We survey large drained water and sewer pipes for their owners, and crews should no longer have to walk in to photograph them.
We need a tethered, tracked inspection robot with arms that brace it against the pipe wall while it carries a panoramic camera along the pipe.

1. Volume: 20 a year, built to order.
2. Pipes: round, 700 to 1,200 mm bore, with slopes up to 1 in 10. The operator must set the size by remote control, from folded to gripping in 90 seconds.
3. Picture: the camera stays within 25 mm of the pipe's axis. One pass shows the wall all round without panning. The robot brings at least 600 lumens of its own.
4. Travel: at least 7 m a minute, dragging 100 N of tether. Walls may be slimy: count on a friction of 0.2.
5. Joints: it rides over steps of 5 mm without help from the operator.
6. Handling: two people lift it, so at most 45 kg. Folded, and without its tether, it must fit a launch chamber that allows 1.3 m of length.
7. Surroundings: wet walls, mud and puddles; no diving.
8. Control: it plugs into our present case, which gives 24 V DC and up to 20 A, an RS485 pair, a video pair, a stop loop and one spare switched 24 V line through one 9 mm tether. On a stop, tracks and arms hold still while picture and light stay on. We must be able to pull a dead robot out.
9. Cost: 15,000 euros each in parts and labour, and at most 10,000 euros of tooling in all.
10. Maker: a general machine builder with milling, turning, sheet metal, welding and printing, and outside suppliers for castings, forgings, mouldings, extrusions, gears, heat treatment, circuit boards and catalogue parts.

## Design

**Staying on the axis from 700 to 1,200**

The camera has to ride on the pipe's axis whatever the bore, so the arms must open equally. Two tracks opposite each other would grip but let the body swing sideways. Three at 120 degrees fix the centre, and a fourth would add a motor, a gear train and a belt without centring any better. I take three, one of them on top.

From 700 to 1,200 each track moves out by 250 mm. A telescopic arm is the obvious short answer, but a track about 124 mm deep leaves only 350 - 124 = 226 mm beside the axis in the smallest pipe, less than one stage's stroke. Swinging arms fit. A single arm would let its track tip, so each track hangs on a parallelogram of 650 mm bars with roots 265 mm apart. The rear roots lie 30 mm further out than the front ones. At 700 bore that raises the lever with which the rear bars steady the track from 85 to 113 mm.

One slider on the axis pushes all three front arms through struts. Three separate drives would need synchronising and two more motors, which the cost aim doesn't favour. The slider's 159.5 mm of travel swings the arms from about 15 to 60 degrees, or 620 to 1,410 mm over the treads.

**Thrust when the arms lie flat**

Tether and slope ask for 100 + 37 = 137 N of pull. I press the top track on with 230 N. Each lower track then carries that plus the whole weight, 230 + 370 = 600 N. The sum of 1,430 N at a friction of 0.2 grips with 286 N, twice the need.

The arms have the worst leverage in the smallest pipe. At 700 mm they stand at 18.7 degrees and the struts at 12.6, so the slider needs 1,430 x (650/215) / (tan 18.7 + tan 12.6) = 7.7 kN, plus friction. A 42 mm planetary gear motor, limited to 2.5 A, gives 5.4 N m. Through a 19:41 spur pair and a 5 mm lead, a trapezoidal screw at 35 per cent efficiency would pull 4.9 kN and stall. A ball screw at 90 per cent pulls 12.7 kN, so I buy a stainless 16 x 5. It would run back by itself, and the motor's spring-applied brake holds it. Opening pulls the slider toward the tail, so the screw works in tension and can't buckle. Three matched angular-contact bearings hold it, the front two in tandem against that pull.

The slider runs on three 16 mm shafts, in sleeves whose dry bushes stand 60 mm apart, centre to centre, to take its tilting moment.

Each strut holds a stack of disc springs, preloaded to 360 N, with 900 N/mm and 5 mm of travel. A lower strut bears 3.3 kN at 700 bore and the stop comes at 4.86 kN, so the strut stays sprung. The travel left lets the track give by about 9 mm at either end of the bore range.

The front bars bend most at the strut's pin. If the motor pulls its full 12.7 kN in a 1,200 pipe, the lower tracks, which also carry the weight, press with 2.3 kN each. That puts 718 N m on a pair of bars, 435 mm from the track. A 16 x 20 section with a 10 mm hole has 933 mm³, so each bar sees 385 MPa. That is beyond 6061-T6 at about 275 and within 7075-T6 at about 500. The front bars are 7075; the rear bars, loaded mostly along their length, are 6061, hollowed to take weight off the tail. All bars are cranked, from 50 mm apart at the body to 122 mm at the track, so that they straddle it.

**A motor inside each track**

I use the same gear motor in the tracks, since buying four alike helps the price. It is 146 mm long without its shaft and can't lie across a track, so it lies along it in a sealed can. A mitre pair turns the drive to a countershaft, and a 37:59 spur pair turns the pulley's shaft. That gives 6 x 59/37 x 0.91 = 8.7 N m, or 163 N at the belt's 53.5 mm pitch radius. Allowing a tenth of the wall force for losses in the belts, the robot needs 137 + 143 = 280 N, and three tracks give 489 N. Speed without load is 31.4 rpm x 336 mm = 10.5 m a minute.

The motor's shaft floats in a D-shaped socket, and the input shaft has two bearings of its own, so the mitre gear's side load never reaches the gearbox. The belt is a 56 mm HTD 8M with a ribbed tread bonded on, backed by three acetal rollers where it presses on the wall.

**Making twenty a year**

Plates, bars and bulkheads are milled from solid aluminium. Castings would need patterns and then the same machining of every seat. The plates' hollow corners get a 6.5 mm radius, so that a stout cutter can go deep. Pins, gear shafts, sleeves and the sealed tubes are turned. The gears I design myself are hobbed in 420 stainless and hardened. The cover round each track's gears has a shape that would need an expensive mould, and at 60 a year I have it sintered in nylon instead. The tread is moulded in rubber and is the one piece that needs a real tool.

Screw, motors, mitre gears, belts, disc springs, bearings, seals, camera, lamps and connectors are bought.

**Water, wires and a dead robot**

O-rings close the cans, the tail tube and the camera head; lip seals close the shafts. One controller board sits in the tail on a tray fixed to the cover. Three screws free the cover and the board comes out with it, on service loops. Each arm cable runs along a rear bar to an angled plug on its track, with slack at the pivots. The head's cable goes through a thin conduit beside the screw.

At rated load the motors and brakes draw 3 x 2.8 + 2.5 + 0.6 = 11.5 A. The stop loop drops only their rail, so the brakes close while camera and lamps stay live. One tether core lifts all four brakes past the fuses. The arms then give, and the robot can be pulled out by the ring on its tail.

That ring and two screws also hold a skid under the tail plate, bent from an 8 mm aluminium strip. Folded on a flat floor, the robot stands on four pivot screws, and I estimate its mass centre only 6 mm ahead of the rear pair. Without the skid it would tip back easily and could hurt whoever stands beside it. The sole reaches 241 mm from the axis, about 2 mm short of the floor, and stays 109 mm off the wall of a 700 pipe. Its bend, 30 mm in radius, faces the tail and slides over joints when a dead robot is pulled out. With half the weight on the sole's end and as much drag, the strip sees 185 x (151 + 46) / 320 = 114 MPa, against about 190 for 5052-H32.

Assembly starts from the bearing plate. Its hinge bushes and the guide shafts go in first, then screw and slider, the gear case and motor plate, the tail, and the head. The tracks are built aside. Each arm gets its strut and pins, the bars of one side, the track, and then the other bars. A track comes off again with its four pivot screws and one plug.

**Check against the brief**

- Bore 700 to 1,200: met, 620 to 1,410 over the treads.
- Gripping in 90 s: met without load. 1,200 mm takes 90 mm of slider travel at 1.9 mm/s, about 47 s. Lifting the robot, the slider must still make 1 mm/s, which is to be tested.
- Camera within 25 mm of the axis: to be tested. The springs alone let it sag 8 mm at 700 bore; with play I estimate 14.
- Wall all round in one pass: met, with a limit. Below about 1,050 bore the tracks reach ahead of the lens and hide the wall beside it. At 700 the wall is seen from about 120 mm ahead of the lens, before the tracks get there.
- Light: met with cold lamps, six of 130 lm, some 720 lm as driven against 600. Their output when warm has to be measured.
- 7 m a minute: 10.5 without load; to be tested under load.
- Tether and slope: met by calculation, with 286 N of grip for 137 N of pull, and 489 N of drive for 280 N with the belts' losses.
- 5 mm steps: not yet met in slime, otherwise to be tested. The struts leave about 9 mm, but at 1,200 bore a 5 mm step can add some 900 N to a track, and the drives must climb against that. In slime it fails by calculation unless the ribs hook the edge: a lower track's round nose needs a push of about 600 x tan (23 - 11) = 128 N, and the other two tracks have only 830 x 0.2 - 137 = 29 N left. A flatter nose must be worked out before release. Higher steps need the arms eased in.
- 45 kg: met at 36.9 kg, though over my own budget of 33.
- 1.3 m folded: met, about 1.15 m with the cable slack.
- Wet and mud: to be tested.
- Control case: met on current, at most 3 x 3.5 + 2.5 + 0.6 = 13.6 A for the motors and brakes and 2 A for the rest, 15.6 of 20 A. Stop and tow-out are to be tested.
- Cost: not costed. Parts and labour need quotes against 15,000 euros, and the tread's tool against 10,000. One opening drive, four equal motors, milled stock and sintered covers serve it.

Besides the steps I see two weak spots, and both stay open. On a flat floor the robot rests on the heads of four pivot screws, about 3 degrees nose down, and can't drive. The buyer has yet to say whether it must cross a flat floor at launch; if so, it needs a cradle that its tracks can grip. And the ball screw's 13.5 kN rating leaves little over the 12.7 kN that the motor can pull. That pull rests on an estimated torque and must still be measured at the current limit, which has to come down if the screw is overloaded.

design.py (build123d, millimetres) builds the pieces and their assembly, and ends with product, the parts list, where each made piece names the folder of its shop programs. Its other words: bodies: what moves as one, the first standing still; joins: how the copies of a body hold; joints: a tree, each at 0 in the pose drawn; stops: copies that meet at the end of a range; loops: pins that close a linkage; couples: gears, screws, belts and cables; followers: pushed along until they touch; springs: their two ends; cables: drawn only; order: each copy with the way it comes from, and how far; show: about six seconds of the product at work; yearly: how many are made in a year; spec: the ratings, loads, sizes and flows of such a product; drives: what moves each axis. Part 1 of 4:

FILE: design.py
"""Three-track wall-pressing pipe inspection robot: one screw opens three parallelogram arms until their tracks press on the pipe."""

import math

from build123d import *


# The linkage. y runs along the pipe toward the tail, r out from its axis, t across an arm.
ARM_L, ARM_ANGLE = 650, 47
ROOT_Y, ROOT_R = 445, 65  # front root pivot
SPAN, STEP = 265, 30  # the rear pivots lie so much further back and further out
STRUT_AT, STRUT_L, STRUT_R = 215, 292, 70  # the strut's pin on the front bars, its length, its pivot on the slider
BAR_W, BAR_T = 20, 16
NARROW, WIDE = 25, 61  # t of a bar's inner face at the root and at the track
CRANK_AT, CRANK_LAG = 252, 10  # where the outer face cranks, and how much later the inner one does
BAR_TAIL, BAR_NOSE = 10, 12  # beyond the pivots
CHANNEL, CHANNEL_WALL, CHANNEL_DEPTH, CHANNEL_R = (20, 635), 2.5, 17, 5  # along the back of each rear bar, so that the folded robot isn't tail-heavy

# The body's plates: triangles with cut corners and a tab toward each arm
SIDE, CORNER, TAB_W, TAB_R = 53, 90, 42, 71
EDGE_R, LEAD = 2, 0.5  # outer corners, and the lead-in of every seat
INSIDE_R = 6.5  # hollow corners keep the cutter's radius
TAB_SCREW_T, TAB_SCREW_R = 10, 64
ROD_D, ROD_R = 16, 67
HEAD_SOCKET, ROD_SOCKET = 18, 22  # the rods' bonded ends in the head case and the bearing plate, which take their bending
ROD_BORE = 7  # hollow shafting
HEAD_Y, HEAD_T, CASE_T = -173, 12, 23
HEAD_OPENING, CHAMBER_D, CASE_WALL = 76, 92, 8
FACE_RING, FACE_CORD, FACE_GROOVE = 98, 2, (2.7, 1.5)  # O-ring bore and cord, groove width and depth
SLIDER_T, SLEEVE_D, SLEEVE_FLANGE, SLEEVE_L = 30, 24, (39, 5), 45  # a guide sleeve goes through the slider and stands out behind it
SLEEVE_PCD, SLEEVE_WAY, GUIDE_BUSH = 32, 17, (16.08, 18, 20)  # its screws, its bore, and the dry bush in each of its ends
PLATE_T, LUG_W, LUG_OVER, BEARING_PLATE_SIDE = 30, 47.5, 12, 47
MOTOR_PLATE_T = 25
MOTOR_WALL, FRONT_BAY = 13, 80  # the wall that carries the motor, and the room before it
TAIL_RIM, TAIL_BOSS, CORNER_POCKET, LUG_POCKET = 3, 110, 20, (41, 18, 24)  # pockets in the tail plate's back, which take weight off the tail
COVER_D, COVER_T, COVER_EAR, COVER_SCREW_R = 106, 8, (16, 66), 59  # the tail cover, with its ears' width and reach
SKID_T, SKID_W, SKID_R, SKID_BEND, SKID_FOOT = 8, 30, (56, 241), 22, 50  # a bent strip: its top and its sole from the axis, its inner radius, its foot's length
SKID_SCREW = (8, 80)
SPACER_WALL, SPACER_SEAT, SPACER_SOCKET, TUBE_SOCKET = 3, 16.2, 3, 8
TUBE_D, TUBE_WALL, TUBE_SPIGOT, TUBE_CORD = 100, 3, 99.2, 1.5  # tail tube round the motor and the board, and its turned ends
TIE_ROD_L, TOW_ROD_L, TIE_ROD_IN, ROD_THREAD = 275, 303, 13, 21
CONDUIT_R, CONDUIT_D, CONDUIT_WALL, CONDUIT_SOCKET = 35, 10, 1, 5
TAIL_GLANDS, TETHER_AT = [(0, 37), (30, 12), (-30, 12)], (0, 12)  # for the top, right and left arm, and the tether

# Camera head
HOUSING = ((108, 38), (58, 9), (44, 11))  # diameter and length of each step
HOUSING_PILOT, HOUSING_DEPTH, HOUSING_SCREW_R = 3, 24, 42  # its rim sits in a recess of the head plate, and three screws draw it down
HOUSING_BORE, LENS_D, LENS_L, LENS_DOME = 95, 35, 24, 6
LAMPS, LAMP_R, LAMP_D, LAMP_H, LAMP_LEGS = 6, 43.5, 8, 13, 2.54
LAMP_POST_R, LAMP_POST_L, LAMP_BOARD = 41, 8, (94, 57)  # the ring board's posts and its diameters
CAMERA_BOARD, CAMERA_HOLES, CAMERA_POST_L, LENS_THREAD = 38, 34, 6, (12, 7)
LAMP_HOLE, POST_THREADS, HOUSING_THREAD = 5, (5, 4), 9  # depths for the lamp board's posts, the camera's posts and the housing's screws
BOARD_T = 1.6

# Opening drive
SCREW_D, SCREW_LEAD, SCREW_END = 16, 5, 10  # a rolled ball screw
NUT = ((48, 10), (28, 40))  # flange and body of the ball nut to DIN 69051
NUT_PCD, NUT_FLATS = 38, 40
THRUST_SHIM = (18, 12, 1)  # a DIN 988 ring on the thread's end gives the thrust bearings a whole shoulder
THRUST_D, THRUST_L, THRUST_LIP, THRUST_PCD, THRUST_CLEAR = 56, 22, 5, 44, 26
THRUST_BEARINGS = 3  # a matched set: the front two in tandem against the screw's pull, the third opposed to them
THRUST_NOSE, STOP_TUBE_D, STOP_TUBE_WALL, STOP_TUBE_L = (30, 8), 22, 2, 320  # the nut meets this tube with the arms at 60 degrees
STEADY, STEADY_SOCKET = ((18.96, 4.5), (28, 16.5)), (19, 5)  # the nut meets this housing with the arms at 15 degrees
STEADY_DEPTH, SCREW_FLOAT, THREAD_OVER = 13, 1, 5  # the thread runs on into the housing, so that the nut keeps its balls
SCREW_MODULE, SCREW_WHEEL_Z, SCREW_PINION_Z, SCREW_GEAR_W, SCREW_GEAR_AT = 0.8, 41, 19, 10, 16  # the last from the gearbox's face
SCREW_WHEEL_HUB, SCREW_SET_AT = (20, 23), 4.5  # the set screw from the hub's end
SCREW_KEY, SCREW_KEY_L, SCREW_KEY_SINK, SCREW_KEYWAY = 3, 20, 1.8, 1.4  # DIN 6885
GEAR_CASE_W, GEAR_CASE_T, GEAR_ROOM, GEAR_CASE_CORNER, DOWEL = 48, 27, 41, 19, (4, 12)
COLLAR_D, COLLAR_T, COLLAR_CLEAR, SENSOR_R, SENSOR_GAP = 28, 12, 2, 39, 1  # the limit switches and the rear one's bracket
FRONT_SENSOR_L, REAR_SENSOR_L = 40, 70

# Struts
FORK_BASE, FORK_L, FORK_PIVOT, FORK_GAP, FORK_R = 12, 43, 31, 27.5, (54, 86)
STRUT_SQUARE, LEG_L, BARREL_L = 25, 104, 160
BARREL_WALL, BARREL_BORE, RAM_D, SPIGOT_D, SPIGOT_L = 2.5, 20.5, 20.3, 20.4, 30  # the tube as bought and as reamed
STRUT_TRAVEL, RAM_PIN_AT, EYE_PIN_AT = 5, 26, 15  # folded, dead centre would take 11.6 of travel; the pins' distances from the shoulders
SPRING_D, SPRING_BORE, SPRING_FREE, SPRING_L, SPRING_RATE = 20, 10.2, 84, 83.6, 900

# Pivots
JOURNAL_D, BUSH_D, BUSH_FLANGE, PIN_END_D, STUD_D = 11.96, 14, 20, 10, 18
SLEEVE_BORE, STUD_BORE, END_PLAY, PIN_EDGE = 12.1, 8.2, 0.5, 0.3

# Track units. u runs rearward from the front pivot, w outward from the middle line.
DRIVE_U, CENTRES = -93, 372
BELT_W, BELT_PITCH, PULLEY_Z = 56, 8, 42  # HTD 8M
BELT_PLD, BELT_BACK, BELT_TOOTH = 0.69, 2.2, (5.15, 3.4)  # HTD 8M: land under the pitch line, back, tooth width and height
GROOVE_DEPTH, GROOVE_R, GROOVE_FLARE, GROOVE_TIP_R = 3.6, 2.63, 7, 1  # the pulleys' H8M groove to ISO 13050
TREAD_T, RIB_H, RIB_W, RIB_PITCH = 3, 4, 6, 40
INNER, SIDE_T, SIDE_R, SIDE_ROUND = 29, 10, 54, 4  # the side plates' inner faces, thickness, end radius and rounded outer edge
SIDE_FLOOR, SIDE_RIM, SIDE_BOSS, GEAR_POCKET = 2.5, 4, 20, 88  # pockets inside the side plates
SIDE_SCREW_W = 35
SIDE_DOWEL_W = 22  # two dowels a side keep the plates in register on the motor bulkhead
WAVE_WASHER, WAVE_HIGH = (27.6, 23, 0.3), 1.4  # behind each shaft's gear-side bearing: it takes up the play and presses with 40 N
PULLEY_W, PULLEY_WEB, PULLEY_RIM, HUB_SINK = 38, 5, 92, 3  # the drive pulley's hub is sunk for the gear cover's seal
DRIVE_HUB, IDLER_HUB, PULLEY_HOLES = 26, 36, (6, 22, 32)  # holes: count, diameter, radius
MODULE, WHEEL_Z, PINION_Z, MITRE_Z, BACKLASH = 1.5, 59, 37, 20, 0.08  # backlash in modules
WHEEL_W, WHEEL_HUB, WHEEL_HOLES, PINION_W = 9, (26, 4), (6, 24, 27), 10.5  # holes: count, diameter, radius
MITRE_FACE, MITRE_FRONT, MITRE_BACK, MITRE_HUB, MITRE_SET = 6, 11.7, 27, 26, 22  # from the cones' apex
SEAT_D, SHOULDER_D, SPACER_L, KEY, KEY_SINK, HUB_KEYWAY = 14, 17, 1, 5, 3, 2.3  # keys to DIN 6885
DRIVE_KEY_L, WHEEL_KEY_L, PINION_KEY_L = 32, 12, 10
MITRE_KEY, MITRE_KEY_L, MITRE_KEY_SINK, MITRE_KEYWAY = 4, 12, 2.5, 1.8  # DIN 6885
SHELL, SHELL_ROOM, SHELL_BEAD, SHELL_LAP = 1.5, 0.7, 0.3, 6  # the gear cover's wall, its room round the teeth, its gap for sealant and its lap over the input housing
SHELL_EARS, SHELL_EAR, SHELL_THREAD = (-46, 43), (8, 4), 7  # its screws' places, its ears' width and thickness
MOTOR_SETBACK, BULKHEAD_WALL, BULKHEAD_H, BULKHEAD_WAIST, CAN_SOCKET = 65, 9, 84, (24, 60), 8
INPUT_HOUSING_L, INPUT_SHOULDER, INPUT_SOCKET = 25, (15, 13), (3.5, 12, 4)  # the socket's round mouth, its D-shaped part and its chip room
CAN_D, CAN_WALL, CAN_SPIGOT, CAN_L, CAN_CORD = 50, 2.5, 49.2, 151, 1.5
END_BULKHEAD_T, END_CHAMBER, PORT_AT, PORT_THREAD, PORT_CLEAR = 32, (40, 28.5), 20, 16, 24  # M16 x 1.5 for the track's socket
ROLLER_D, ROLLER_U, ROLLER_PIN = 20, (11, 91, 171), (6, 70)
TAKE_UP, JACK_L, JACK_SEAT = (-6, 2), 60, 50.5  # the idler's slot, its screws and their seats, from the axle

# Bought units
MOTOR_D, GEARBOX_L, MOTOR_L, BRAKE_L, ENCODER_L = 42, 50, 67, 15, 14
MOTOR_SHAFT, MOTOR_SHAFT_L, MOTOR_FLAT_L, MOTOR_BOSS, MOTOR_PCD = 8, 22, 16, (25, 2.5), 32
MOTOR_RPM, MOTOR_NM, WALL_N = 50, 6, 230  # without load, rated, and the force with which a track presses on the pipe; estimates
MOTOR_AMPS, OPENING_AMPS = 2.8, 2.5  # rated, and the limit of the opening motor's bridge
B6001, B6800, B6901, B7201 = (12, 28, 8), (10, 19, 5), (12, 24, 6), (12, 32, 10)  # bore, outside, width
SEAL, SEAL_AT, INPUT_AT = (8, 14, 3), 6, 7  # the seal's open side, which faces the gears, and the first bearing, from the gearbox's face
HUB_SEAL, DRIVE_SEAL = (20, 26, 4), (17, 25, 3)  # on the screw wheel's hub and on each drive shaft, open side outward
GASKET_D, GASKET_T, GASKET_RECESS = 41, 1, 0.8  # the gearbox stops on its boss with the gasket squeezed 20 per cent
TRAY_W, TRAY_L, TRAY_T, TRAY_FLANGE, TRAY_BEND = 80, 138, 1.5, 20, 1.5
TRAY_WINDOW, TRAY_WINDOW_AT = (52, 28), 22  # for the opening motor's lead
TRAY_SCREW, BOARD, BOARD_HOLES, BOARD_AT, BOARD_POST = (18, 14), (80, 100), (70, 40), 88, 6
CABLE_D, TIES_AT = 6, (130, 325, 450)
PLUG_X, TOP_PLUG, HEAD_PLUG, SWITCH_PLUG = {"tether": 8, "opening": -12.5}, (1, 6), (-17.5, 10.5), (-22, 17)  # sockets on the controller board
PLUG_PINS, PLUG_PEG, PEG_PITCH = 10.4, 4.6, {8: 4.7, 12: 10.7}  # Micro-Fit 3.0: pins and pegs from the mouth, and the pegs' distance by the number of ways
BRIDGE_AT, THERMAL_PAD = 10.2, (10, 10, 5)  # each motor's bridge before its socket's pins, and the soft pad that leads its heat into the tray
NUT_THREAD, THRUST_THREAD, TRAY_THREAD, PIN_THREAD, SIDE_THREAD, COVER_THREAD, CASE_THREAD, SLEEVE_THREAD = 17, 15, 5.3, 13, 12, 14, 9.1, 13  # depths of blind threads
PITCHES = {2: 0.4, 3: 0.5, 4: 0.7, 5: 0.8, 6: 1, 8: 1.25}
CLEARANCE = {2: 2.4, 3: 3.4, 4: 4.5, 5: 5.5, 6: 6.6, 8: 9}
CAP_HEADS = {2: (3.8, 1.5), 3: (5.5, 2.5), 4: (7, 3), 5: (8.5, 4), 6: (10, 5), 8: (13, 6)}  # ISO 4762: head and key
WASHER_T = 1.6


def polar(r, angle):
    return r * math.cos(math.radians(angle)), r * math.sin(math.radians(angle))


def strut_pose(angle):
    """y of the struts' pivots on the slider, and the struts' slope, with the arms at this angle."""
    along, out = polar(STRUT_AT, angle)
    slope = math.asin((ROOT_R + out - STRUT_R) / STRUT_L)
    return ROOT_Y - along - STRUT_L * math.cos(slope), math.degrees(slope)


# Places that follow from the sizes
TRACK_Y, TRACK_R = ROOT_Y - polar(ARM_L, ARM_ANGLE)[0], ROOT_R + polar(ARM_L, ARM_ANGLE)[1] + STEP / 2
STRUT_Y, STRUT_SLOPE = strut_pose(ARM_ANGLE)
SLIDER_Y = STRUT_Y - FORK_PIVOT - SLIDER_T
HEAD_BACK = HEAD_Y + HEAD_T + CASE_T
BEARING_PLATE_Y, TAIL_PLATE_Y = ROOT_Y - PLATE_T / 2, ROOT_Y + SPAN - PLATE_T / 2
REAR_BAY = SPAN - PLATE_T - MOTOR_PLATE_T - FRONT_BAY
MOTOR_PLATE_Y = BEARING_PLATE_Y + PLATE_T + FRONT_BAY
MOTOR_Y, TAIL_Y = MOTOR_PLATE_Y + MOTOR_WALL, TAIL_PLATE_Y + PLATE_T
COVER_Y = TAIL_Y + COVER_T
THRUST_Y = BEARING_PLATE_Y - THRUST_L + THRUST_LIP
THRUST_NUT_Y = THRUST_Y + THRUST_BEARINGS * B7201[2]
THRUST_PILOT = THRUST_NUT_Y - BEARING_PLATE_Y
ROD_L = BEARING_PLATE_Y - HEAD_BACK + HEAD_SOCKET + ROD_SOCKET
TIE_ROD_Y = BEARING_PLATE_Y + ROD_SOCKET - TIE_ROD_IN
TUBE_L = REAR_BAY + 2 * TUBE_SOCKET - END_PLAY
CONDUIT_L = MOTOR_PLATE_Y - HEAD_BACK + 2 * CONDUIT_SOCKET - END_PLAY
MOTOR_DROP = SCREW_MODULE * (SCREW_WHEEL_Z + SCREW_PINION_Z) / 2
SCREW_WHEEL_L, SCREW_WHEEL_Y = SCREW_GEAR_W + SCREW_WHEEL_HUB[1], MOTOR_Y - SCREW_GEAR_AT
FRONT_STOP_Y, REAR_STOP_Y = HEAD_BACK + STEADY[1][1], BEARING_PLATE_Y - THRUST_L - STOP_TUBE_L
TRAVEL = [FRONT_STOP_Y + NUT[0][1] - SLIDER_Y, REAR_STOP_Y - NUT[1][1] - SLIDER_Y]
BRACKET_Y = SLIDER_Y + SLIDER_T + SLEEVE_FLANGE[1] + SLEEVE_L + TRAVEL[1] + COLLAR_CLEAR
HOUSING_Y, LAMP_BOARD_Z = HEAD_Y + HOUSING_PILOT, HOUSING_DEPTH - LAMP_POST_L - BOARD_T  # the housing's rim, and from there the ring board's back
BARREL_AT = LEG_L + STRUT_TRAVEL
EYE_L = STRUT_L - BARREL_AT - BARREL_L
SPRING_AT = BARREL_AT + BARREL_L - SPIGOT_L - SPRING_L
RAM_L = SPRING_AT - LEG_L
OUTER = INNER + SIDE_T
STUD_END = WIDE + BAR_T + END_PLAY
IDLER_U = DRIVE_U + CENTRES
COUNTER_U = DRIVE_U + MODULE * (WHEEL_Z + PINION_Z) / 2
MOTOR_U = COUNTER_U + MOTOR_SETBACK
END_U = MOTOR_U + CAN_L + END_PLAY - CAN_SOCKET
GEAR_T = MITRE_BACK  # the outer faces of all that the two shafts carry
SHOULDER_T = GEAR_T + SPACER_L  # the bearings' inner faces
WHEEL_T, PINION_T, PULLEY_T = GEAR_T - WHEEL_W - WHEEL_HUB[1], GEAR_T - PINION_W, PULLEY_W - GEAR_T  # their inner faces
HUB_T = PULLEY_T - HUB_SINK
PITCH_R = PULLEY_Z * BELT_PITCH / (2 * math.pi)
LAND_R = PITCH_R - BELT_PLD
BACK_R = LAND_R + BELT_BACK
BELT_L = 2 * CENTRES + PULLEY_Z * BELT_PITCH
ROLLER_W = LAND_R - BELT_TOOTH[1] - ROLLER_D / 2

# Hole patterns of the body's plates, seen from the front
ARM_WAYS = (90, -30, 210)
ROD_WAYS = (30, 150, 270)
RODS = [polar(ROD_R, way) for way in ROD_WAYS]
FLANGE_SCREWS = [polar(SLEEVE_PCD / 2, way) for way in ROD_WAYS]
SLEEVE_SCREWS = [(x + across, y + up) for x, y in RODS for across, up in FLANGE_SCREWS]
TAB_SCREWS = [polar(math.hypot(TAB_SCREW_T, TAB_SCREW_R), way + side * math.degrees(math.atan2(TAB_SCREW_T, TAB_SCREW_R))) for way in ARM_WAYS for side in (1, -1)]
HEAD_PLUGS = {"cable": 120, "camera": 240, "switch": 0}  # where the lamp board's sockets stand, on the conduit's circle
CONDUIT, SENSOR = polar(CONDUIT_R, HEAD_PLUGS["cable"]), polar(SENSOR_R, 150)
SENSOR_GLAND = (-39.5, 0)  # where a spanner has room beside the gear case
HOUSING_SCREWS = [polar(HOUSING_SCREW_R, way) for way in (0, 120, 240)]
LAMP_SPOTS = [polar(LAMP_R, 30 + 360 * i / LAMPS) for i in range(LAMPS)]
LAMP_POSTS = [polar(LAMP_POST_R, way) for way in (60, 180, 300)]
CAMERA_POSTS = [(x * CAMERA_HOLES / 2, y * CAMERA_HOLES / 2) for x in (1, -1) for y in (1, -1)]
NUT_SCREWS = [polar(NUT_PCD / 2, way) for way in (45, 135, 225, 315)]
THRUST_SCREWS = [polar(THRUST_PCD / 2, way) for way in ARM_WAYS]
MOTOR_SCREWS = [polar(MOTOR_PCD / 2, way) for way in (45, 135, 225, 315)]
SCREW_MOTOR_SCREWS = [(x, y - MOTOR_DROP) for x, y in MOTOR_SCREWS]
GEAR_CASE_SCREWS, GEAR_CASE_DOWELS = ([(side * GEAR_CASE_CORNER, GEAR_CASE_CORNER), (-side * GEAR_CASE_CORNER, -GEAR_CASE_CORNER - MOTOR_DROP)] for side in (1, -1))
COVER_SCREWS = [polar(COVER_SCREW_R, way) for way in ARM_WAYS]
SKID_SCREWS = [(side * SKID_SCREW[0], -SKID_SCREW[1]) for side in (1, -1)]
TRAY_HOLES = [(side * TRAY_SCREW[0], TRAY_SCREW[1]) for side in (1, -1)]
TRAY_SCREWS = [(x, TRAY_T - y) for x, y in TRAY_HOLES]
BOARD_POSTS = [(x * BOARD_HOLES[0] / 2, y * BOARD_HOLES[1] / 2) for x in (1, -1) for y in (1, -1)]
PLUG_Y = BOARD[1] / 2 - PLUG_PINS
MOTOR_SOCKETS = {"TOP": TOP_PLUG, "RIGHT": (TAIL_GLANDS[1][0], PLUG_Y), "LEFT": (TAIL_GLANDS[2][0], PLUG_Y), "OPEN": (PLUG_X["opening"], PLUG_Y)}

# Hole patterns of the side plates
PIVOTS = [(0, -STEP / 2), (SPAN, STEP / 2)]
SHAFTS = [(DRIVE_U, 0), (COUNTER_U, 0)]
MOTOR_BULKHEAD_T = BULKHEAD_WALL + CAN_SOCKET
BULKHEAD_MIDDLES = (MOTOR_U - BULKHEAD_WALL + MOTOR_BULKHEAD_T / 2, END_U + END_BULKHEAD_T / 2)
SIDE_SCREWS = [(u, side * SIDE_SCREW_W) for u in BULKHEAD_MIDDLES for side in (1, -1)]
SIDE_DOWELS = [(BULKHEAD_MIDDLES[0], side * SIDE_DOWEL_W) for side in (1, -1)]
SHELL_SCREWS = [(SHELL_EARS[0], side * SHELL_EARS[1]) for side in (1, -1)]
PORT = (END_U + PORT_AT, 0)
ROLLERS = [(u, ROLLER_W) for u in ROLLER_U]

# Turned steps: diameter and length, from z = 0 up
PRESS, SLIP, BOND = 0.01, 0.03, 0.04  # a bearing's interference (k6, N7), a sliding seat's undersize, the gap for retaining compound
CROSS_PIN = ((PIN_END_D - SLIP, BAR_T), (JOURNAL_D, 2 * NARROW), (PIN_END_D - SLIP, BAR_T))
FORK_PIN = ((JOURNAL_D, TAB_W + 0.2),)  # the washers tighten on the pin, and leave the fork's cheeks free
PIN_SLEEVE = ((16, NARROW - STRUT_SQUARE / 2 - 1.25),)
PIVOT_STUD = ((STUD_D, WIDE - 1.25 - OUTER), (JOURNAL_D, STUD_END - WIDE + 1.25))
FRAME_SPACER, TAIL_SPACER = (((ROD_D, bay + 2 * SPACER_SOCKET),) for bay in (FRONT_BAY, REAR_BAY))
GUIDE_SLEEVE = ((SLEEVE_D - SLIP, SLIDER_T), SLEEVE_FLANGE, (SLEEVE_D, SLEEVE_L))
BEARING_END = (B6001[0] + PRESS, B6001[2])
SEAT_T = GEAR_T - 0.2  # the seats end short, so that the spacers bear on the hubs
GEAR_END = (B6001[0] + PRESS, B6001[2] + SHOULDER_T - SEAT_T)
DRIVE_SHAFT = (GEAR_END, (SEAT_D - SLIP, SEAT_T - WHEEL_T), (SHOULDER_D, WHEEL_T - HUB_T), (SEAT_D - SLIP, SEAT_T + HUB_T), GEAR_END)
MITRE_END = (B6001[0] + PRESS, B6001[2] + SHOULDER_T - MITRE_FRONT)  # one k6 seat for the keyed mitre gear and the bearing behind it
COUNTERSHAFT = (MITRE_END, (SHOULDER_D, MITRE_FRONT + PINION_T), (SEAT_D - SLIP, SEAT_T - PINION_T), GEAR_END)
AXLE_END = (B6001[0] - 0.1, OUTER - END_PLAY - PULLEY_W / 2)
IDLER_AXLE = (AXLE_END, BEARING_END, (SHOULDER_D - 1, PULLEY_W - 2 * B6001[2]), BEARING_END, AXLE_END)
JOURNAL_6901, SLIP_6901 = (B6901[0] + PRESS, B6901[2]), (B6901[0] - PRESS, B6901[2])
INPUT_SPAN = 2 * B6901[2] + INPUT_SHOULDER[1]  # over both bearings
INPUT_SHAFT = (JOURNAL_6901, INPUT_SHOULDER, JOURNAL_6901, (B6901[0] - SLIP, MOTOR_SETBACK - MITRE_FRONT - INPUT_AT - INPUT_SPAN))
MITRE_SPACER = ((INPUT_SHOULDER[0], MOTOR_SETBACK - MITRE_BACK - INPUT_AT - INPUT_SPAN),)  # it sets the mitre gear's mounting distance and takes its thrust
PINION_NECK = 13  # under the roots, so that the hob runs out
SCREW_PINION = (JOURNAL_6901, (PINION_NECK, SCREW_GEAR_AT - 0.5 - INPUT_AT - B6901[2]), (SCREW_MODULE * (SCREW_PINION_Z + 2) + 0.02, SCREW_GEAR_W + 1), (PINION_NECK, 1), SLIP_6901)
BORE_6001, BORE_6800, BORE_6901 = B6001[1] - 2 * PRESS, B6800[1] - PRESS, B6901[1] - 2 * PRESS
SHAFT_Z = SHOULDER_T + B6001[2]  # from a shaft's end to the track's middle
DRIVE_KEY_T, WHEEL_KEY_T, PINION_KEY_T, MITRE_KEY_T = (HUB_T - SEAT_T) / 2, (SEAT_T + WHEEL_T) / 2, (SEAT_T + PINION_T) / 2, -(SEAT_T + MITRE_FRONT) / 2
INPUT_KEY_Z = MOTOR_SETBACK + MITRE_KEY_T - INPUT_AT
JACK_T = INNER + SIDE_T / 2

UP, DOWN = (Align.CENTER, Align.CENTER, Align.MIN), (Align.CENTER, Align.CENTER, Align.MAX)
FLIP = Rot(180, 0, 0)


# Features, cut from the work planes and places that are open. Each goes down from there.
def bore(d, depth):
    Cylinder(d / 2, depth, align=DOWN, mode=Mode.SUBTRACT)


def seat(d, depth, lead=LEAD):
    """A bore with a lead-in."""
    bore(d, depth)
    Cone(d / 2, d / 2 + lead, lead, align=DOWN, mode=Mode.SUBTRACT)


def tapped(d, depth):
    """A blind thread, drilled two pitches deeper."""
    bore(d, depth)
    bore(d - PITCHES[d], depth + 2 * PITCHES[d])


def reamed(d, depth):
    """A blind dowel hole, drilled 1 deeper."""
    bore(d, depth)
    bore(d - 0.2, depth + 1)


def front(spots, z=0):
    return Locations(*[Pos(x, y, z) for x, y in spots])


def back(spots, z):
    return Locations(*[Pos(x, y, z) * FLIP for x, y in spots])


def facing(at, way):
    return Location(Plane(at, z_dir=way))


MIDDLE = [(0, 0)]
PILOT_D, RECESS_D, RELIEF_D = MOTOR_BOSS[0] + 0.1, MOTOR_D + 0.4, B6901[1] - 4


def motor_seat(wall):
    """From the gearbox's face: the gasket's recess, the pilot, the seal's bore and the screws' holes."""
    bore(RECESS_D, GASKET_RECESS)
    bore(PILOT_D, MOTOR_BOSS[1])
    bore(SEAL[1], wall)
    with front(MOTOR_SCREWS):
        bore(CLEARANCE[4], wall)


def input_seat(wall):
    """From the wall's other side: the seat of the bearing that keeps the gears' side load off the gearbox."""
    seat(B6901[1], wall - INPUT_AT)
    bore(RELIEF_D, wall - SEAL_AT)  # clears the inner ring


def step_points(steps, edge=LEAD):
    """Radius and height round a row of turned steps, with every outer corner chamfered."""
    points, z = [], 0
    for i, (d, length) in enumerate(steps):
        r = d / 2
        below, above = (steps[j][0] / 2 if 0 <= j < len(steps) else 0 for j in (i - 1, i + 1))
        low, high = (min(edge, (r - other) / 2, length / 3) for other in (below, above))
        points += [(r - low, z), (r, z + low)] if low > 0.1 else [(r, z)]
        z += length
        points += [(r, z - high), (r - high, z)] if high > 0.1 else [(r, z)]
    return points


def length_of(steps):
    return sum(length for _, length in steps)


def turned(steps, edge=LEAD):
    """Half the section of a stepped round piece that stands on z = 0."""
    with BuildSketch(Plane.XZ) as section:
        Polygon((0, 0), *step_points(steps, edge), (0, length_of(steps)), align=None)
    return section.sketch


def round_corners(sketch, inside, outside):
    """Fillets the open sketch: a cutter's radius in its hollow corners, another on those that stand out."""
    solid = sketch.sketch_local.face()
    filled = {tuple(v): sum(solid.is_inside((v.X + x, v.Y + y, 0)) for x, y in (polar(0.5, a + 7) for a in range(0, 360, 15))) for v in sketch.vertices()}
    for spots, radius in (([at for at, n in filled.items() if n > 13], inside), ([at for at, n in filled.items() if n < 11], outside)):
        if spots:
            fillet([v for v in sketch.vertices() if any(math.dist(tuple(v), spot) < 1e-4 for spot in spots)], radius)


def tangent_outline(big, small, apart):
    """Two circles of these radii, the small one so far along x, and the tangents between them."""
    lean = math.degrees(math.acos((big - small) / apart))
    (x0, y0), (x1, y1) = polar(big, lean), polar(small, lean)
    with BuildSketch() as outline:
        Polygon((x0, y0), (x0, -y0), (x1 + apart, -y1), (x1 + apart, y1), align=None)
        Circle(big)
        with Locations((apart, 0)):
            Circle(small)
    return outline.sketch


def plate_outline(side=SIDE, tab=(TAB_W, TAB_R)):
    with BuildSketch() as outline:
        RegularPolygon(side, 3, major_radius=False, rotation=30)
        RegularPolygon(CORNER - SIDE + side, 3, major_radius=False, rotation=90, mode=Mode.INTERSECT)
        if tab:
            with PolarLocations(tab[1] / 2, 3, 90):
                Rectangle(tab[1], tab[0])
        round_corners(outline, INSIDE_R, EDGE_R)
    return outline.sketch


def bearing_plate_outline():
    return plate_outline(BEARING_PLATE_SIDE, (LUG_W, ROOT_R + LUG_OVER))


def tail_plate_outline():
    return plate_outline(tab=(LUG_W, ROOT_R + STEP + LUG_OVER))


def face_groove():
    with BuildSketch() as groove:
        Circle((FACE_RING + FACE_CORD + FACE_GROOVE[0]) / 2)
        Circle((FACE_RING + FACE_CORD - FACE_GROOVE[0]) / 2, mode=Mode.SUBTRACT)
    return groove.sketch


def lug_mouths(r):
    """Both ends of the cross hole in each of a plate's three lugs."""
    return [Rot(0, 0, way - 90) * facing((side * LUG_W / 2, r, -PLATE_T / 2), (side, 0, 0)) for way in ARM_WAYS for side in (1, -1)]


# The head. The body's plates have their front face on z = 0.
def make_head_plate():
    with BuildPart() as plate:
        extrude(plate_outline(), -HEAD_T)
        seat(HOUSING[0][0] + 0.1, HOUSING_PILOT)
        extrude(Pos(0, 0, -HOUSING_PILOT) * face_groove(), -FACE_GROOVE[1], mode=Mode.SUBTRACT)
        bore(HEAD_OPENING, HEAD_T)
        for spots, size in ((RODS, 8), (TAB_SCREWS, 6), (HOUSING_SCREWS, 4)):
            with front(spots):
                bore(CLEARANCE[size], HEAD_T)
    return plate.part


def make_head_case():
    with BuildPart() as case:
        extrude(plate_outline(), -CASE_T)
        extrude(face_groove(), -FACE_GROOVE[1], mode=Mode.SUBTRACT)
        bore(CHAMBER_D, CASE_T - CASE_WALL)
        for spots, d in ((RODS, CLEARANCE[8]), (TAB_SCREWS, 6), ([SENSOR], 8), ([CONDUIT], CONDUIT_D - 2 * CONDUIT_WALL)):
            with front(spots):
                bore(d, CASE_T)
        for spots, d, depth in ((RODS, ROD_D + BOND, HEAD_SOCKET), ([CONDUIT], CONDUIT_D + 0.1, CONDUIT_SOCKET), (MIDDLE, *STEADY_SOCKET)):
            with back(spots, -CASE_T):
                seat(d, depth)
    return case.part


LENS_GROOVE = (LENS_D + 2.4, 2, 5)  # diameter, width and distance from the nose


def make_camera_housing():
    nose = length_of(HOUSING)
    with BuildPart() as housing:
        revolve(turned(HOUSING, 1), Axis.Z)
        with back(MIDDLE, 0):
            seat(HOUSING_BORE, HOUSING_DEPTH)
        with front(MIDDLE, nose):
            seat(LENS_D + 0.1, nose)
        with front(MIDDLE, nose - LENS_GROOVE[2]):
            bore(*LENS_GROOVE[:2])
        with front(LAMP_SPOTS, HOUSING[0][1]):
            bore(LAMP_HOLE, HOUSING[0][1] - HOUSING_DEPTH)  # for the lamps' legs
        with back(HOUSING_SCREWS, HOUSING_DEPTH):
            tapped(4, HOUSING_THREAD)
        with back(LAMP_POSTS, HOUSING_DEPTH):
            tapped(3, POST_THREADS[0])
        with back(CAMERA_POSTS, HOUSING_DEPTH):
            tapped(2, POST_THREADS[1])
    return housing.part


def lamp_legs():
    return [(x - side * y * LAMP_LEGS / 2 / LAMP_R, y + side * x * LAMP_LEGS / 2 / LAMP_R) for x, y in LAMP_SPOTS for side in (-1, 1)]


def make_lamp_board():
    """Its parts face the tail, the lamps stand on its underside."""
    with BuildPart() as board:
        with BuildSketch():
            Circle(LAMP_BOARD[0] / 2)
            Circle(LAMP_BOARD[1] / 2, mode=Mode.SUBTRACT)
            with Locations(*LAMP_POSTS):
                Circle(1.6, mode=Mode.SUBTRACT)
            with Locations(*HOUSING_SCREWS):
                Circle(CLEARANCE[4] / 2, mode=Mode.SUBTRACT)
            with Locations(*lamp_legs()):
                Circle(0.5, mode=Mode.SUBTRACT)
        extrude(amount=BOARD_T)
    return board.part


# The frame
def make_guide_rod():
    with BuildPart() as rod:
        revolve(turned(((ROD_D, ROD_L),)), Axis.Z)
        with Locations(Pos(0, 0, ROD_L), FLIP):
            bore(ROD_BORE, ROD_L)
            bore(8, ROD_THREAD)
    return rod.part


def tie_rod_spacer(steps):
    with BuildPart() as spacer:
        revolve(turned(steps), Axis.Z)
        with back(MIDDLE, 0):
            bore(ROD_D - 2 * SPACER_WALL, length_of(steps))
    return spacer.part


def make_frame_spacer():
    return tie_rod_spacer(FRAME_SPACER)


def make_tail_spacer():
    return tie_rod_spacer(TAIL_SPACER)


SENSOR_CABLE_HOLE = 8


def make_bearing_plate():
    with BuildPart() as plate:
        extrude(bearing_plate_outline(), -PLATE_T)
        for spots, d in ((RODS, CLEARANCE[8]), (MIDDLE, THRUST_CLEAR), ([CONDUIT], CONDUIT_D + 0.5), ([SENSOR], SENSOR_CABLE_HOLE)):
            with front(spots):
                bore(d, PLATE_T)
        seat(B7201[1], THRUST_PILOT)
        with front(RODS):
            seat(ROD_D + BOND, ROD_SOCKET)
        with back(RODS, -PLATE_T):
            seat(SPACER_SEAT, SPACER_SOCKET)
        with front(THRUST_SCREWS):
            tapped(6, THRUST_THREAD)
        with Locations(*lug_mouths(ROOT_R)):
            seat(BUSH_D, LUG_W / 2)
    return plate.part


MOTOR_AT, DOWEL_HOLE = [(0, -MOTOR_DROP)], (DOWEL[0], DOWEL[1] / 2 + 0.5)
TUBE_SEAT, CAN_SEAT = TUBE_SPIGOT + 0.1, CAN_SPIGOT + 0.1


def make_motor_plate():
    with BuildPart() as plate:
        extrude(plate_outline(tab=None), -MOTOR_PLATE_T)
        with back(MIDDLE, -MOTOR_PLATE_T):
            seat(TUBE_SEAT, TUBE_SOCKET)
            bore(CHAMBER_D, MOTOR_PLATE_T - MOTOR_WALL)
        for spots, d in ((RODS, CLEARANCE[8]), ([CONDUIT], CONDUIT_D - 2 * CONDUIT_WALL), ([SENSOR_GLAND], 12)):
            with front(spots):
                bore(d, MOTOR_PLATE_T)
        for spots, d, depth in ((RODS, SPACER_SEAT, SPACER_SOCKET), ([CONDUIT], CONDUIT_D + 0.1, CONDUIT_SOCKET), (MIDDLE, BORE_6800, B6800[2])):
            with front(spots):
                seat(d, depth)
        bore(B6800[1] - 3, B6800[2] + LEAD)  # clears the inner ring
        with back(RODS, -MOTOR_PLATE_T):
            seat(SPACER_SEAT, SPACER_SOCKET)
        with back(MOTOR_AT, -MOTOR_WALL):
            motor_seat(MOTOR_WALL)
        with front(MOTOR_AT):
            input_seat(MOTOR_WALL)
        with front(GEAR_CASE_SCREWS):
            tapped(4, CASE_THREAD)
        with front(GEAR_CASE_DOWELS):
            reamed(*DOWEL_HOLE)
    return plate.part


def corner_pockets():
    """The tie nuts lie in these; the corner under the tow ring stays whole."""
    with BuildSketch() as pocket:
        RegularPolygon(SIDE - TAIL_RIM, 3, major_radius=False)
        with Locations((CORNER - TAIL_RIM, 0)):
            Rectangle(CORNER / 2, CORNER, align=(Align.MAX, Align.CENTER), mode=Mode.INTERSECT)
        Circle(TAIL_BOSS / 2, mode=Mode.SUBTRACT)
        round_corners(pocket, INSIDE_R, INSIDE_R)
    return [Rot(0, 0, way) * pocket.sketch for way in ROD_WAYS[:2]]


def lug_pockets():
    with BuildSketch() as pocket:
        with Locations((COVER_EAR[1] + 1, 0)):
            RectangleRounded(LUG_POCKET[1], LUG_POCKET[0], INSIDE_R, align=(Align.MIN, Align.CENTER))
    return [Rot(0, 0, way) * pocket.sketch for way in ARM_WAYS]


def make_tail_plate():
    with BuildPart() as plate:
        extrude(tail_plate_outline(), -PLATE_T)
        extrude(Pos(0, 0, -PLATE_T) * face_groove(), FACE_GROOVE[1], mode=Mode.SUBTRACT)
        for pockets, depth in ((corner_pockets(), CORNER_POCKET), (lug_pockets(), LUG_POCKET[2])):
            for pocket in pockets:
                extrude(Pos(0, 0, -PLATE_T) * pocket, depth, mode=Mode.SUBTRACT)
        seat(TUBE_SEAT, TUBE_SOCKET)
        bore(CHAMBER_D, PLATE_T)
        with front(RODS):
            bore(CLEARANCE[8], PLATE_T)
            seat(SPACER_SEAT, SPACER_SOCKET)
        with back(COVER_SCREWS + SKID_SCREWS, -PLATE_T):
            tapped(5, COVER_THREAD)
        with Locations(*lug_mouths(ROOT_R + STEP)):
            seat(BUSH_D, LUG_W / 2)
    return plate.part


def make_tail_skid():
    """It keeps the folded robot from tipping back. Its bend faces the tail, so that it slides over joints when a dead robot is pulled out."""
    top, sole = SKID_R
    outside = SKID_BEND + SKID_T
    with BuildPart() as skid:
        with BuildSketch(Plane.YZ):
            with Locations((outside - sole, SKID_BEND)):
                Circle(outside)
                Circle(SKID_BEND, mode=Mode.SUBTRACT)
                Rectangle(outside, outside, align=(Align.MAX, Align.MAX), mode=Mode.INTERSECT)
            with Locations((outside - sole, 0)):
                Rectangle(sole - outside - top, SKID_T, align=(Align.MIN, Align.MAX))
            with Locations((-sole, SKID_BEND)):
                Rectangle(SKID_T, SKID_FOOT - outside, align=(Align.MIN, Align.MIN))
        extrude(amount=SKID_W / 2, both=True)
        fillet([*skid.edges().filter_by(Axis.Y).group_by(Axis.Z)[-1], *skid.edges().filter_by(Axis.Z).group_by(Axis.Y)[-1]], EDGE_R)
        for spots, size in (([RODS[2]], 8), (SKID_SCREWS, 5)):
            with front(spots):
                bore(CLEARANCE[size], SKID_T)
    return skid.part


SOCKET_THREAD = 20  # M20 x 1 for the tether's socket


def tail_cover_outline():
    with BuildSketch() as outline:
        Circle(COVER_D / 2)
        with PolarLocations(COVER_EAR[1] / 2, 3, 90):
            Rectangle(COVER_EAR[1], COVER_EAR[0])
        round_corners(outline, INSIDE_R, EDGE_R)
    return outline.sketch


def make_tail_cover():
    """Three screws free it, and it draws the controller out on its tray. Its outer face lies on z = 0."""
    with BuildPart() as cover:
        extrude(tail_cover_outline(), -COVER_T)
        for spots, d in ((COVER_SCREWS, CLEARANCE[5]), (TAIL_GLANDS, 12), ([TETHER_AT], SOCKET_THREAD)):
            with front(spots):
                bore(d, COVER_T)
        with back(TRAY_SCREWS, -COVER_T):
            tapped(3, TRAY_THREAD)
    return cover.part


RING_AT, SPIGOT_TURNED = 4, 9  # from a tube's end to the middle of its O-ring, and the length that is turned true
TUBE_GROOVE, CAN_GROOVE = (97, 2.15), (47, 2.15)  # diameter and width


def spigot_points(d, spigot):
    """Radius and distance from a tube's end, along its turned part."""
    return [(spigot / 2 - LEAD, 0), (spigot / 2, LEAD), (spigot / 2, SPIGOT_TURNED), (d / 2, SPIGOT_TURNED + (d - spigot) / 2)]


def sealed_tube(d, wall, length, spigot, groove):
    """Half the section of a tube with a spigot and an O-ring groove at each end."""
    end = spigot_points(d, spigot)
    with BuildSketch(Plane.XZ) as section:
        Polygon((d / 2 - wall, 0), *end, *[(r, length - z) for r, z in end[::-1]], (d / 2 - wall, length), align=None)
        with Locations((groove[0] / 2, RING_AT), (groove[0] / 2, length - RING_AT)):
            Rectangle(wall, groove[1], align=(Align.MIN, Align.CENTER), mode=Mode.SUBTRACT)
    return section.sketch


def make_tail_tube():
    with BuildPart() as tube:
        revolve(sealed_tube(TUBE_D, TUBE_WALL, TUBE_L, TUBE_SPIGOT, TUBE_GROOVE), Axis.Z)
    return tube.part


def make_conduit():
    return make_ring(CONDUIT_D, CONDUIT_D - 2 * CONDUIT_WALL, CONDUIT_L)


def tray_floor():
    with BuildSketch() as floor:
        with Locations((0, TRAY_BEND + TRAY_T)):
            Rectangle(TRAY_W, TRAY_L - TRAY_BEND - TRAY_T, align=(Align.CENTER, Align.MIN))
        fillet(floor.vertices().group_by(Axis.Y)[-1], EDGE_R)
        with Locations((0, TRAY_WINDOW_AT)):
            RectangleRounded(*TRAY_WINDOW, 2 * EDGE_R, mode=Mode.SUBTRACT)
        with Locations(*[(x, y + BOARD_AT) for x, y in BOARD_POSTS]):
            Circle(2.1, mode=Mode.SUBTRACT)  # for self-clinching M3 standoffs
    return floor.sketch


def make_board_tray():
    """The flange's outer face lies on y = 0, the face toward the board on z = 0."""
    outside = TRAY_BEND + TRAY_T
    with BuildPart() as tray:
        with BuildSketch(Plane.YZ):
            with Locations((outside, outside)):
                Circle(outside)
                Circle(TRAY_BEND, mode=Mode.SUBTRACT)
                Rectangle(outside, outside, align=(Align.MAX, Align.MAX), mode=Mode.INTERSECT)
            with Locations((0, outside)):
                Rectangle(TRAY_T, TRAY_FLANGE - outside, align=(Align.MIN, Align.MIN))
        extrude(amount=TRAY_W / 2, both=True)
        extrude(tray_floor(), TRAY_T)
        with Locations(*[facing((x, TRAY_T, z), (0, 1, 0)) for x, z in TRAY_HOLES]):
            bore(CLEARANCE[3], TRAY_T)
    return tray.part


def make_controller_board():
    with BuildPart() as board:
        with BuildSketch():
            Rectangle(*BOARD)
            with Locations(*BOARD_POSTS):
                Circle(1.6, mode=Mode.SUBTRACT)
            sockets = [*[(x, 8) for x, _ in TAIL_GLANDS[1:]], (PLUG_X["opening"], 8), (PLUG_X["tether"], 12)]
            with Locations(*[(x + side * PEG_PITCH[ways] / 2, BOARD[1] / 2 - PLUG_PEG) for x, ways in sockets for side in (1, -1)]):
                Circle(1.5, mode=Mode.SUBTRACT)
        extrude(amount=BOARD_T)
    return board.part


# The opening drive
def make_slider():
    with BuildPart() as slider:
        extrude(plate_outline(), -SLIDER_T)
        for spots, d in ((TAB_SCREWS, CLEARANCE[6]), ([CONDUIT], CONDUIT_D + 2)):
            with front(spots):
                bore(d, SLIDER_T)
        with front(NUT_SCREWS):
            tapped(5, NUT_THREAD)
        seat(NUT[1][0] + 0.1, SLIDER_T)
        with back(RODS, -SLIDER_T):
            seat(SLEEVE_D, SLIDER_T)
        with back(SLEEVE_SCREWS, -SLIDER_T):
            tapped(4, SLEEVE_THREAD)
    return slider.part


def make_guide_sleeve():
    """Its two bushes stand 60 apart, so the 55 N m with which the lower struts tilt it press on each with only 3 MPa."""
    with BuildPart() as sleeve:
        revolve(turned(GUIDE_SLEEVE), Axis.Z)
        with Locations(Pos(0, 0, length_of(GUIDE_SLEEVE)), FLIP):
            seat(*GUIDE_BUSH[1:])
            bore(SLEEVE_WAY, length_of(GUIDE_SLEEVE))
        with back(FLANGE_SCREWS, SLIDER_T):
            bore(CLEARANCE[4], SLEEVE_FLANGE[1])
    return sleeve.part


THRUST_HOUSING, STOP_TUBE_BORE = ((THRUST_D, THRUST_L), THRUST_NOSE), STOP_TUBE_D - 2 * STOP_TUBE_WALL


def make_thrust_housing():
    with BuildPart() as housing:
        revolve(turned(THRUST_HOUSING, 1), Axis.Z)
        with back(MIDDLE, 0):
            seat(B7201[1], THRUST_L - THRUST_LIP)
            bore(THRUST_CLEAR, THRUST_L - THRUST_LIP + THRUST_SHIM[2] + LEAD)  # clears the inner ring and its shim
            bore(STOP_TUBE_BORE, THRUST_L)
        with front(MIDDLE, length_of(THRUST_HOUSING)):
            seat(STOP_TUBE_D + 0.1, THRUST_NOSE[1])
        with back(THRUST_SCREWS, 0):
            bore(CLEARANCE[6], THRUST_L)
    return housing.part


def make_stop_tube():
    """It also keeps dirt off the part of the screw that the nut never reaches."""
    return make_ring(STOP_TUBE_D, STOP_TUBE_BORE, STOP_TUBE_L)


STEADY_BORE = 14


def make_steady_housing():
    with BuildPart() as housing:
        revolve(turned(STEADY), Axis.Z)
        with front(MIDDLE, length_of(STEADY)):
            seat(BORE_6800, STEADY_DEPTH)
            bore(STEADY_BORE, length_of(STEADY))
    return housing.part


EAR_D = 16  # round the limit switch


def switch_bracket_outline():
    return tangent_outline(COLLAR_D / 2, EAR_D / 2, SENSOR_R - ROD_R)


def make_switch_bracket():
    with BuildPart() as collar:
        extrude(switch_bracket_outline(), -COLLAR_T)
        seat(ROD_D, COLLAR_T)
        with front([(SENSOR_R - ROD_R, 0)]):
            bore(8, COLLAR_T)
        with Locations(facing((COLLAR_D / 2, 0, -COLLAR_T / 2), (1, 0, 0))):
            bore(5, COLLAR_D / 2)
    return collar.part


def flank(module, teeth, r):
    """Half the angle, in degrees, that an involute tooth of 20 degrees takes up at radius r."""
    involute = lambda angle: math.tan(angle) - angle
    base = module * teeth / 2 * math.cos(math.radians(20))
    return math.degrees((math.pi / 2 - BACKLASH) / teeth + involute(math.radians(20)) - involute(math.acos(min(base / r, 1))))


def gear_outline(module, teeth):
    """A spur gear with a tooth on +x."""
    pitch = module * teeth / 2
    root, tip = pitch - 1.25 * module, pitch + module
    start = max(root, pitch * math.cos(math.radians(20)))
    with BuildSketch() as outline:
        with BuildLine():
            for i in range(teeth):
                mid = 360 * i / teeth
                for side in (-1, 1):
                    ThreePointArc(*[polar(r, mid + side * flank(module, teeth, r)) for r in (start, (start + tip) / 2, tip)])
                    if start > root:
                        Line(*[polar(r, mid + side * flank(module, teeth, r)) for r in (root, start)])
                top, foot = flank(module, teeth, tip), flank(module, teeth, root)
                Line(polar(tip, mid - top), polar(tip, mid + top))
                Line(polar(root, mid + foot), polar(root, mid + 360 / teeth - foot))
        make_face()
    return outline.sketch


def make_screw_wheel():
    """Teeth from z = 0 up, then a hub. The keyway lies on +x, the set screw on -x."""
    with BuildPart() as wheel:
        extrude(gear_outline(SCREW_MODULE, SCREW_WHEEL_Z), SCREW_GEAR_W)
        Cylinder(SCREW_WHEEL_HUB[0] / 2, SCREW_WHEEL_L, align=UP)
        chamfer(wheel.faces().sort_by(Axis.Z)[-1].edges(), LEAD)  # leads the seal's lip on
        keyed_bore(SCREW_WHEEL_L, SCREW_END, SCREW_KEY, SCREW_KEYWAY)
        with Locations(facing((-SCREW_WHEEL_HUB[0] / 2, 0, SCREW_WHEEL_L - SCREW_SET_AT), (-1, 0, 0))):
            bore(5, SCREW_WHEEL_HUB[0] / 2)
    return wheel.part


FLAT_DEPTH, FLAT_L, SOCKET_PLAY = 1, 8, 0.1
SOCKET_R, SOCKET_FLAT = MOTOR_SHAFT / 2 + SOCKET_PLAY, MOTOR_SHAFT / 2 - FLAT_DEPTH + SOCKET_PLAY / 2


def d_socket():
    with BuildSketch() as socket:
        Circle(SOCKET_R)
        with Locations((SOCKET_FLAT + SOCKET_R, 0)):
            Rectangle(2 * SOCKET_R, 2 * SOCKET_R, mode=Mode.SUBTRACT)
    return socket.sketch


def make_screw_pinion():
    """It runs in two bearings of its own; the motor's shaft floats in its D-shaped bore and brings only torque."""
    with BuildPart() as pinion:
        extrude(gear_outline(SCREW_MODULE, SCREW_PINION_Z), length_of(SCREW_PINION))
        revolve(turned(SCREW_PINION, PIN_EDGE), Axis.Z, mode=Mode.INTERSECT)
        extrude(d_socket(), length_of(SCREW_PINION), mode=Mode.SUBTRACT)
        Cone(SOCKET_R + LEAD, 0, SOCKET_R + LEAD, align=UP, mode=Mode.SUBTRACT)
    return pinion.part


GEAR_ROOM_DEPTH, HUB_CLEAR = length_of(SCREW_PINION[1:-1]), SCREW_WHEEL_HUB[0] + 1


def gear_case_outline():
    with BuildSketch() as outline:
        with Locations((0, MOTOR_DROP / 2)):
            RectangleRounded(GEAR_CASE_W, GEAR_CASE_W + MOTOR_DROP, GEAR_CASE_W / 2 - GEAR_CASE_CORNER)
    return outline.sketch


def gear_room():
    with BuildSketch() as room:
        with Locations((0, MOTOR_DROP / 2)):
            SlotCenterToCenter(MOTOR_DROP, GEAR_ROOM, rotation=90)
    return room.sketch


def turned_over(spots):
    return [(x, -y) for x, y in spots]


def make_gear_case():
    """It shuts the opening gears in with their grease and carries the pinion's outer bearing. Its open side lies on z = 0."""
    with BuildPart() as case:
        extrude(gear_case_outline(), -GEAR_CASE_T)
        extrude(gear_room(), -GEAR_ROOM_DEPTH, mode=Mode.SUBTRACT)
        bore(HUB_CLEAR, GEAR_CASE_T)
        with back(MIDDLE, -GEAR_CASE_T):
            seat(*HUB_SEAL[1:])
        with front(turned_over(MOTOR_AT), -GEAR_ROOM_DEPTH):
            seat(BORE_6901, B6901[2] + 0.1)
            bore(RELIEF_D, B6901[2] + LEAD)  # clears the inner ring
        with front(turned_over(GEAR_CASE_SCREWS)):
            bore(CLEARANCE[4], GEAR_CASE_T)
        with front(turned_over(GEAR_CASE_DOWELS)):
            reamed(*DOWEL_HOLE)
    return case.part

def make_motor_gasket():
    with BuildPart() as gasket:
        with BuildSketch():
            Circle(GASKET_D / 2)
            Circle(PILOT_D / 2, mode=Mode.SUBTRACT)
            with Locations(*MOTOR_SCREWS):
                Circle(2.1, mode=Mode.SUBTRACT)
        extrude(amount=GASKET_T)
    return gasket.part


# The arms. A bar runs along x from its root pivot; its pivots lie along z.
def crank_points(start, end, wall=0):
    """Round a bar seen from its front, so far inside its faces."""
    rise, shift = WIDE - NARROW, wall * math.tan(math.radians(45 / 2))
    inner, outer = CRANK_AT + CRANK_LAG - shift, CRANK_AT + shift
    return [(start, NARROW + wall), (inner, NARROW + wall), (inner + rise, WIDE + wall), (end, WIDE + wall),
            (end, WIDE + BAR_T - wall), (outer + rise, WIDE + BAR_T - wall), (outer, NARROW + BAR_T - wall), (start, NARROW + BAR_T - wall)]


def bar_outline():
    with BuildSketch() as outline:
        Polygon(*crank_points(-BAR_TAIL, ARM_L + BAR_NOSE), align=None)
        round_corners(outline, INSIDE_R, 1)
    return outline.sketch


def bar_channel():
    with BuildSketch() as channel:
        Polygon(*crank_points(*CHANNEL, CHANNEL_WALL), align=None)
        round_corners(channel, INSIDE_R + CHANNEL_WALL, CHANNEL_R)
    return channel.sketch


def bar(pins, channel=0):
    """channel: the side, +y or -y, that is hollowed."""
    with BuildPart() as bar:
        extrude(Plane.XZ * bar_outline(), BAR_W / 2, both=True)
        with BuildSketch():
            with Locations((BAR_NOSE, 0)):
                SlotOverall(2 * ARM_L, BAR_W)  # the round nose
        extrude(amount=WIDE + BAR_T, mode=Mode.INTERSECT)
        if channel:
            extrude(Plane.XZ.offset(-channel * BAR_W / 2) * bar_channel(), CHANNEL_DEPTH, dir=(0, -channel, 0), mode=Mode.SUBTRACT)
        with back([(x, 0) for x in pins], NARROW):
            seat(PIN_END_D, BAR_T, PIN_EDGE)
        with back([(ARM_L, 0)], WIDE):
            seat(BUSH_D, BAR_T)
        with Locations(facing((0, BAR_W / 2, NARROW + BAR_T / 2), (0, 1, 0))):
            bore(5, BAR_W)  # the lock screw goes in on whichever side faces the head
    return bar.part


def make_front_bar():
    return bar((0, STRUT_AT))


def make_rear_bar():
    """The one on the cable's side, which is fitted turned over."""
    return bar((0,), channel=1)


def make_gear_side_rear_bar():
    return bar((0,), channel=-1)


def tapped_pin(steps):
    with BuildPart() as pin:
        revolve(turned(steps, PIN_EDGE), Axis.Z)
        with Locations(Pos(0, 0, length_of(steps)), FLIP):
            tapped(6, PIN_THREAD)
    return pin.part


def make_cross_pin():
    return tapped_pin(CROSS_PIN)


def make_fork_pin():
    return tapped_pin(FORK_PIN)


def sleeve(steps, bore_d):
    with BuildPart() as sleeve:
        revolve(turned(steps, PIN_EDGE), Axis.Z)
        with back(MIDDLE, 0):
            bore(bore_d, length_of(steps))
    return sleeve.part


def make_pin_sleeve():
    return sleeve(PIN_SLEEVE, SLEEVE_BORE)


def make_pivot_stud():
    return sleeve(PIVOT_STUD, STUD_BORE)


def make_strut_fork():
    """Its base lies on z = 0, y is the distance from the robot's axis."""
    middle, high = sum(FORK_R) / 2, FORK_R[1] - FORK_R[0]
    with BuildPart() as fork:
        with front([(0, middle)]):
            Box(TAB_W, high, FORK_L, align=UP)
        with front([(0, middle)], FORK_BASE):
            Box(FORK_GAP, high, FORK_L, align=UP, mode=Mode.SUBTRACT)
        with back([(side * TAB_SCREW_T, TAB_SCREW_R) for side in (1, -1)], 0):
            bore(6, FORK_BASE)
        with Locations(*[facing((side * TAB_W / 2, STRUT_R, FORK_PIVOT), (side, 0, 0)) for side in (1, -1)]):
            seat(12, TAB_W / 2)
    return fork.part


STRUT_PIN_D, STRUT_PIN_BORE, STRUT_PIN_L = 6, 3.6, 26  # spring pins ISO 8752


def strut_end(square_l, round_d, round_l, pin_at):
    """A square bar with a bushed eye at the origin, turned round from square_l on along x."""
    with BuildPart() as end:
        with BuildSketch(Plane.YZ.offset(-STRUT_SQUARE / 2)):
            Rectangle(STRUT_SQUARE, STRUT_SQUARE)
        extrude(amount=square_l + STRUT_SQUARE / 2)
        with BuildSketch(Plane.YZ.offset(square_l)):
            Circle(round_d / 2)
        extrude(amount=round_l)
        chamfer(end.faces().sort_by(Axis.X)[-1].edges(), LEAD)
        with Locations(Pos(0, 0, STRUT_SQUARE / 2), Pos(0, 0, -STRUT_SQUARE / 2) * FLIP):
            seat(BUSH_D, STRUT_SQUARE / 2)
        with front([(square_l + pin_at, 0)], round_d / 2):
            bore(STRUT_PIN_D, round_d)
    return end.part


def make_strut_leg():
    return strut_end(LEG_L, RAM_D, RAM_L, RAM_PIN_AT)


def make_strut_eye():
    return strut_end(EYE_L, SPIGOT_D, SPIGOT_L, EYE_PIN_AT)


SLOT_W = STRUT_PIN_D + 0.8
SLOT_AT = RAM_PIN_AT - STRUT_TRAVEL / 2 + (SLOT_W - STRUT_PIN_D) / 2  # the ram's pin rests on the slot's near end


def barrel_slot():
    with BuildSketch() as slot:
        with Locations((SLOT_AT, 0)):
            SlotCenterToCenter(STRUT_TRAVEL, SLOT_W)
    return slot.sketch


def make_strut_barrel():
    with BuildPart() as barrel:
        with BuildSketch(Plane.YZ):
            Circle(STRUT_SQUARE / 2)
            Circle(BARREL_BORE / 2, mode=Mode.SUBTRACT)
        extrude(amount=BARREL_L)
        extrude(barrel_slot(), STRUT_SQUARE, both=True, mode=Mode.SUBTRACT)
        with front([(BARREL_L - EYE_PIN_AT, 0)], STRUT_SQUARE / 2):
            bore(STRUT_PIN_D, STRUT_SQUARE)
    return barrel.part


# The track units, with u along x, w along y and t along z
def stadium(r):
    with BuildSketch() as outline:
        with Locations((DRIVE_U + CENTRES / 2, 0)):
            SlotCenterToCenter(CENTRES, 2 * r)
    return outline.sketch


POCKET_R = 6.5
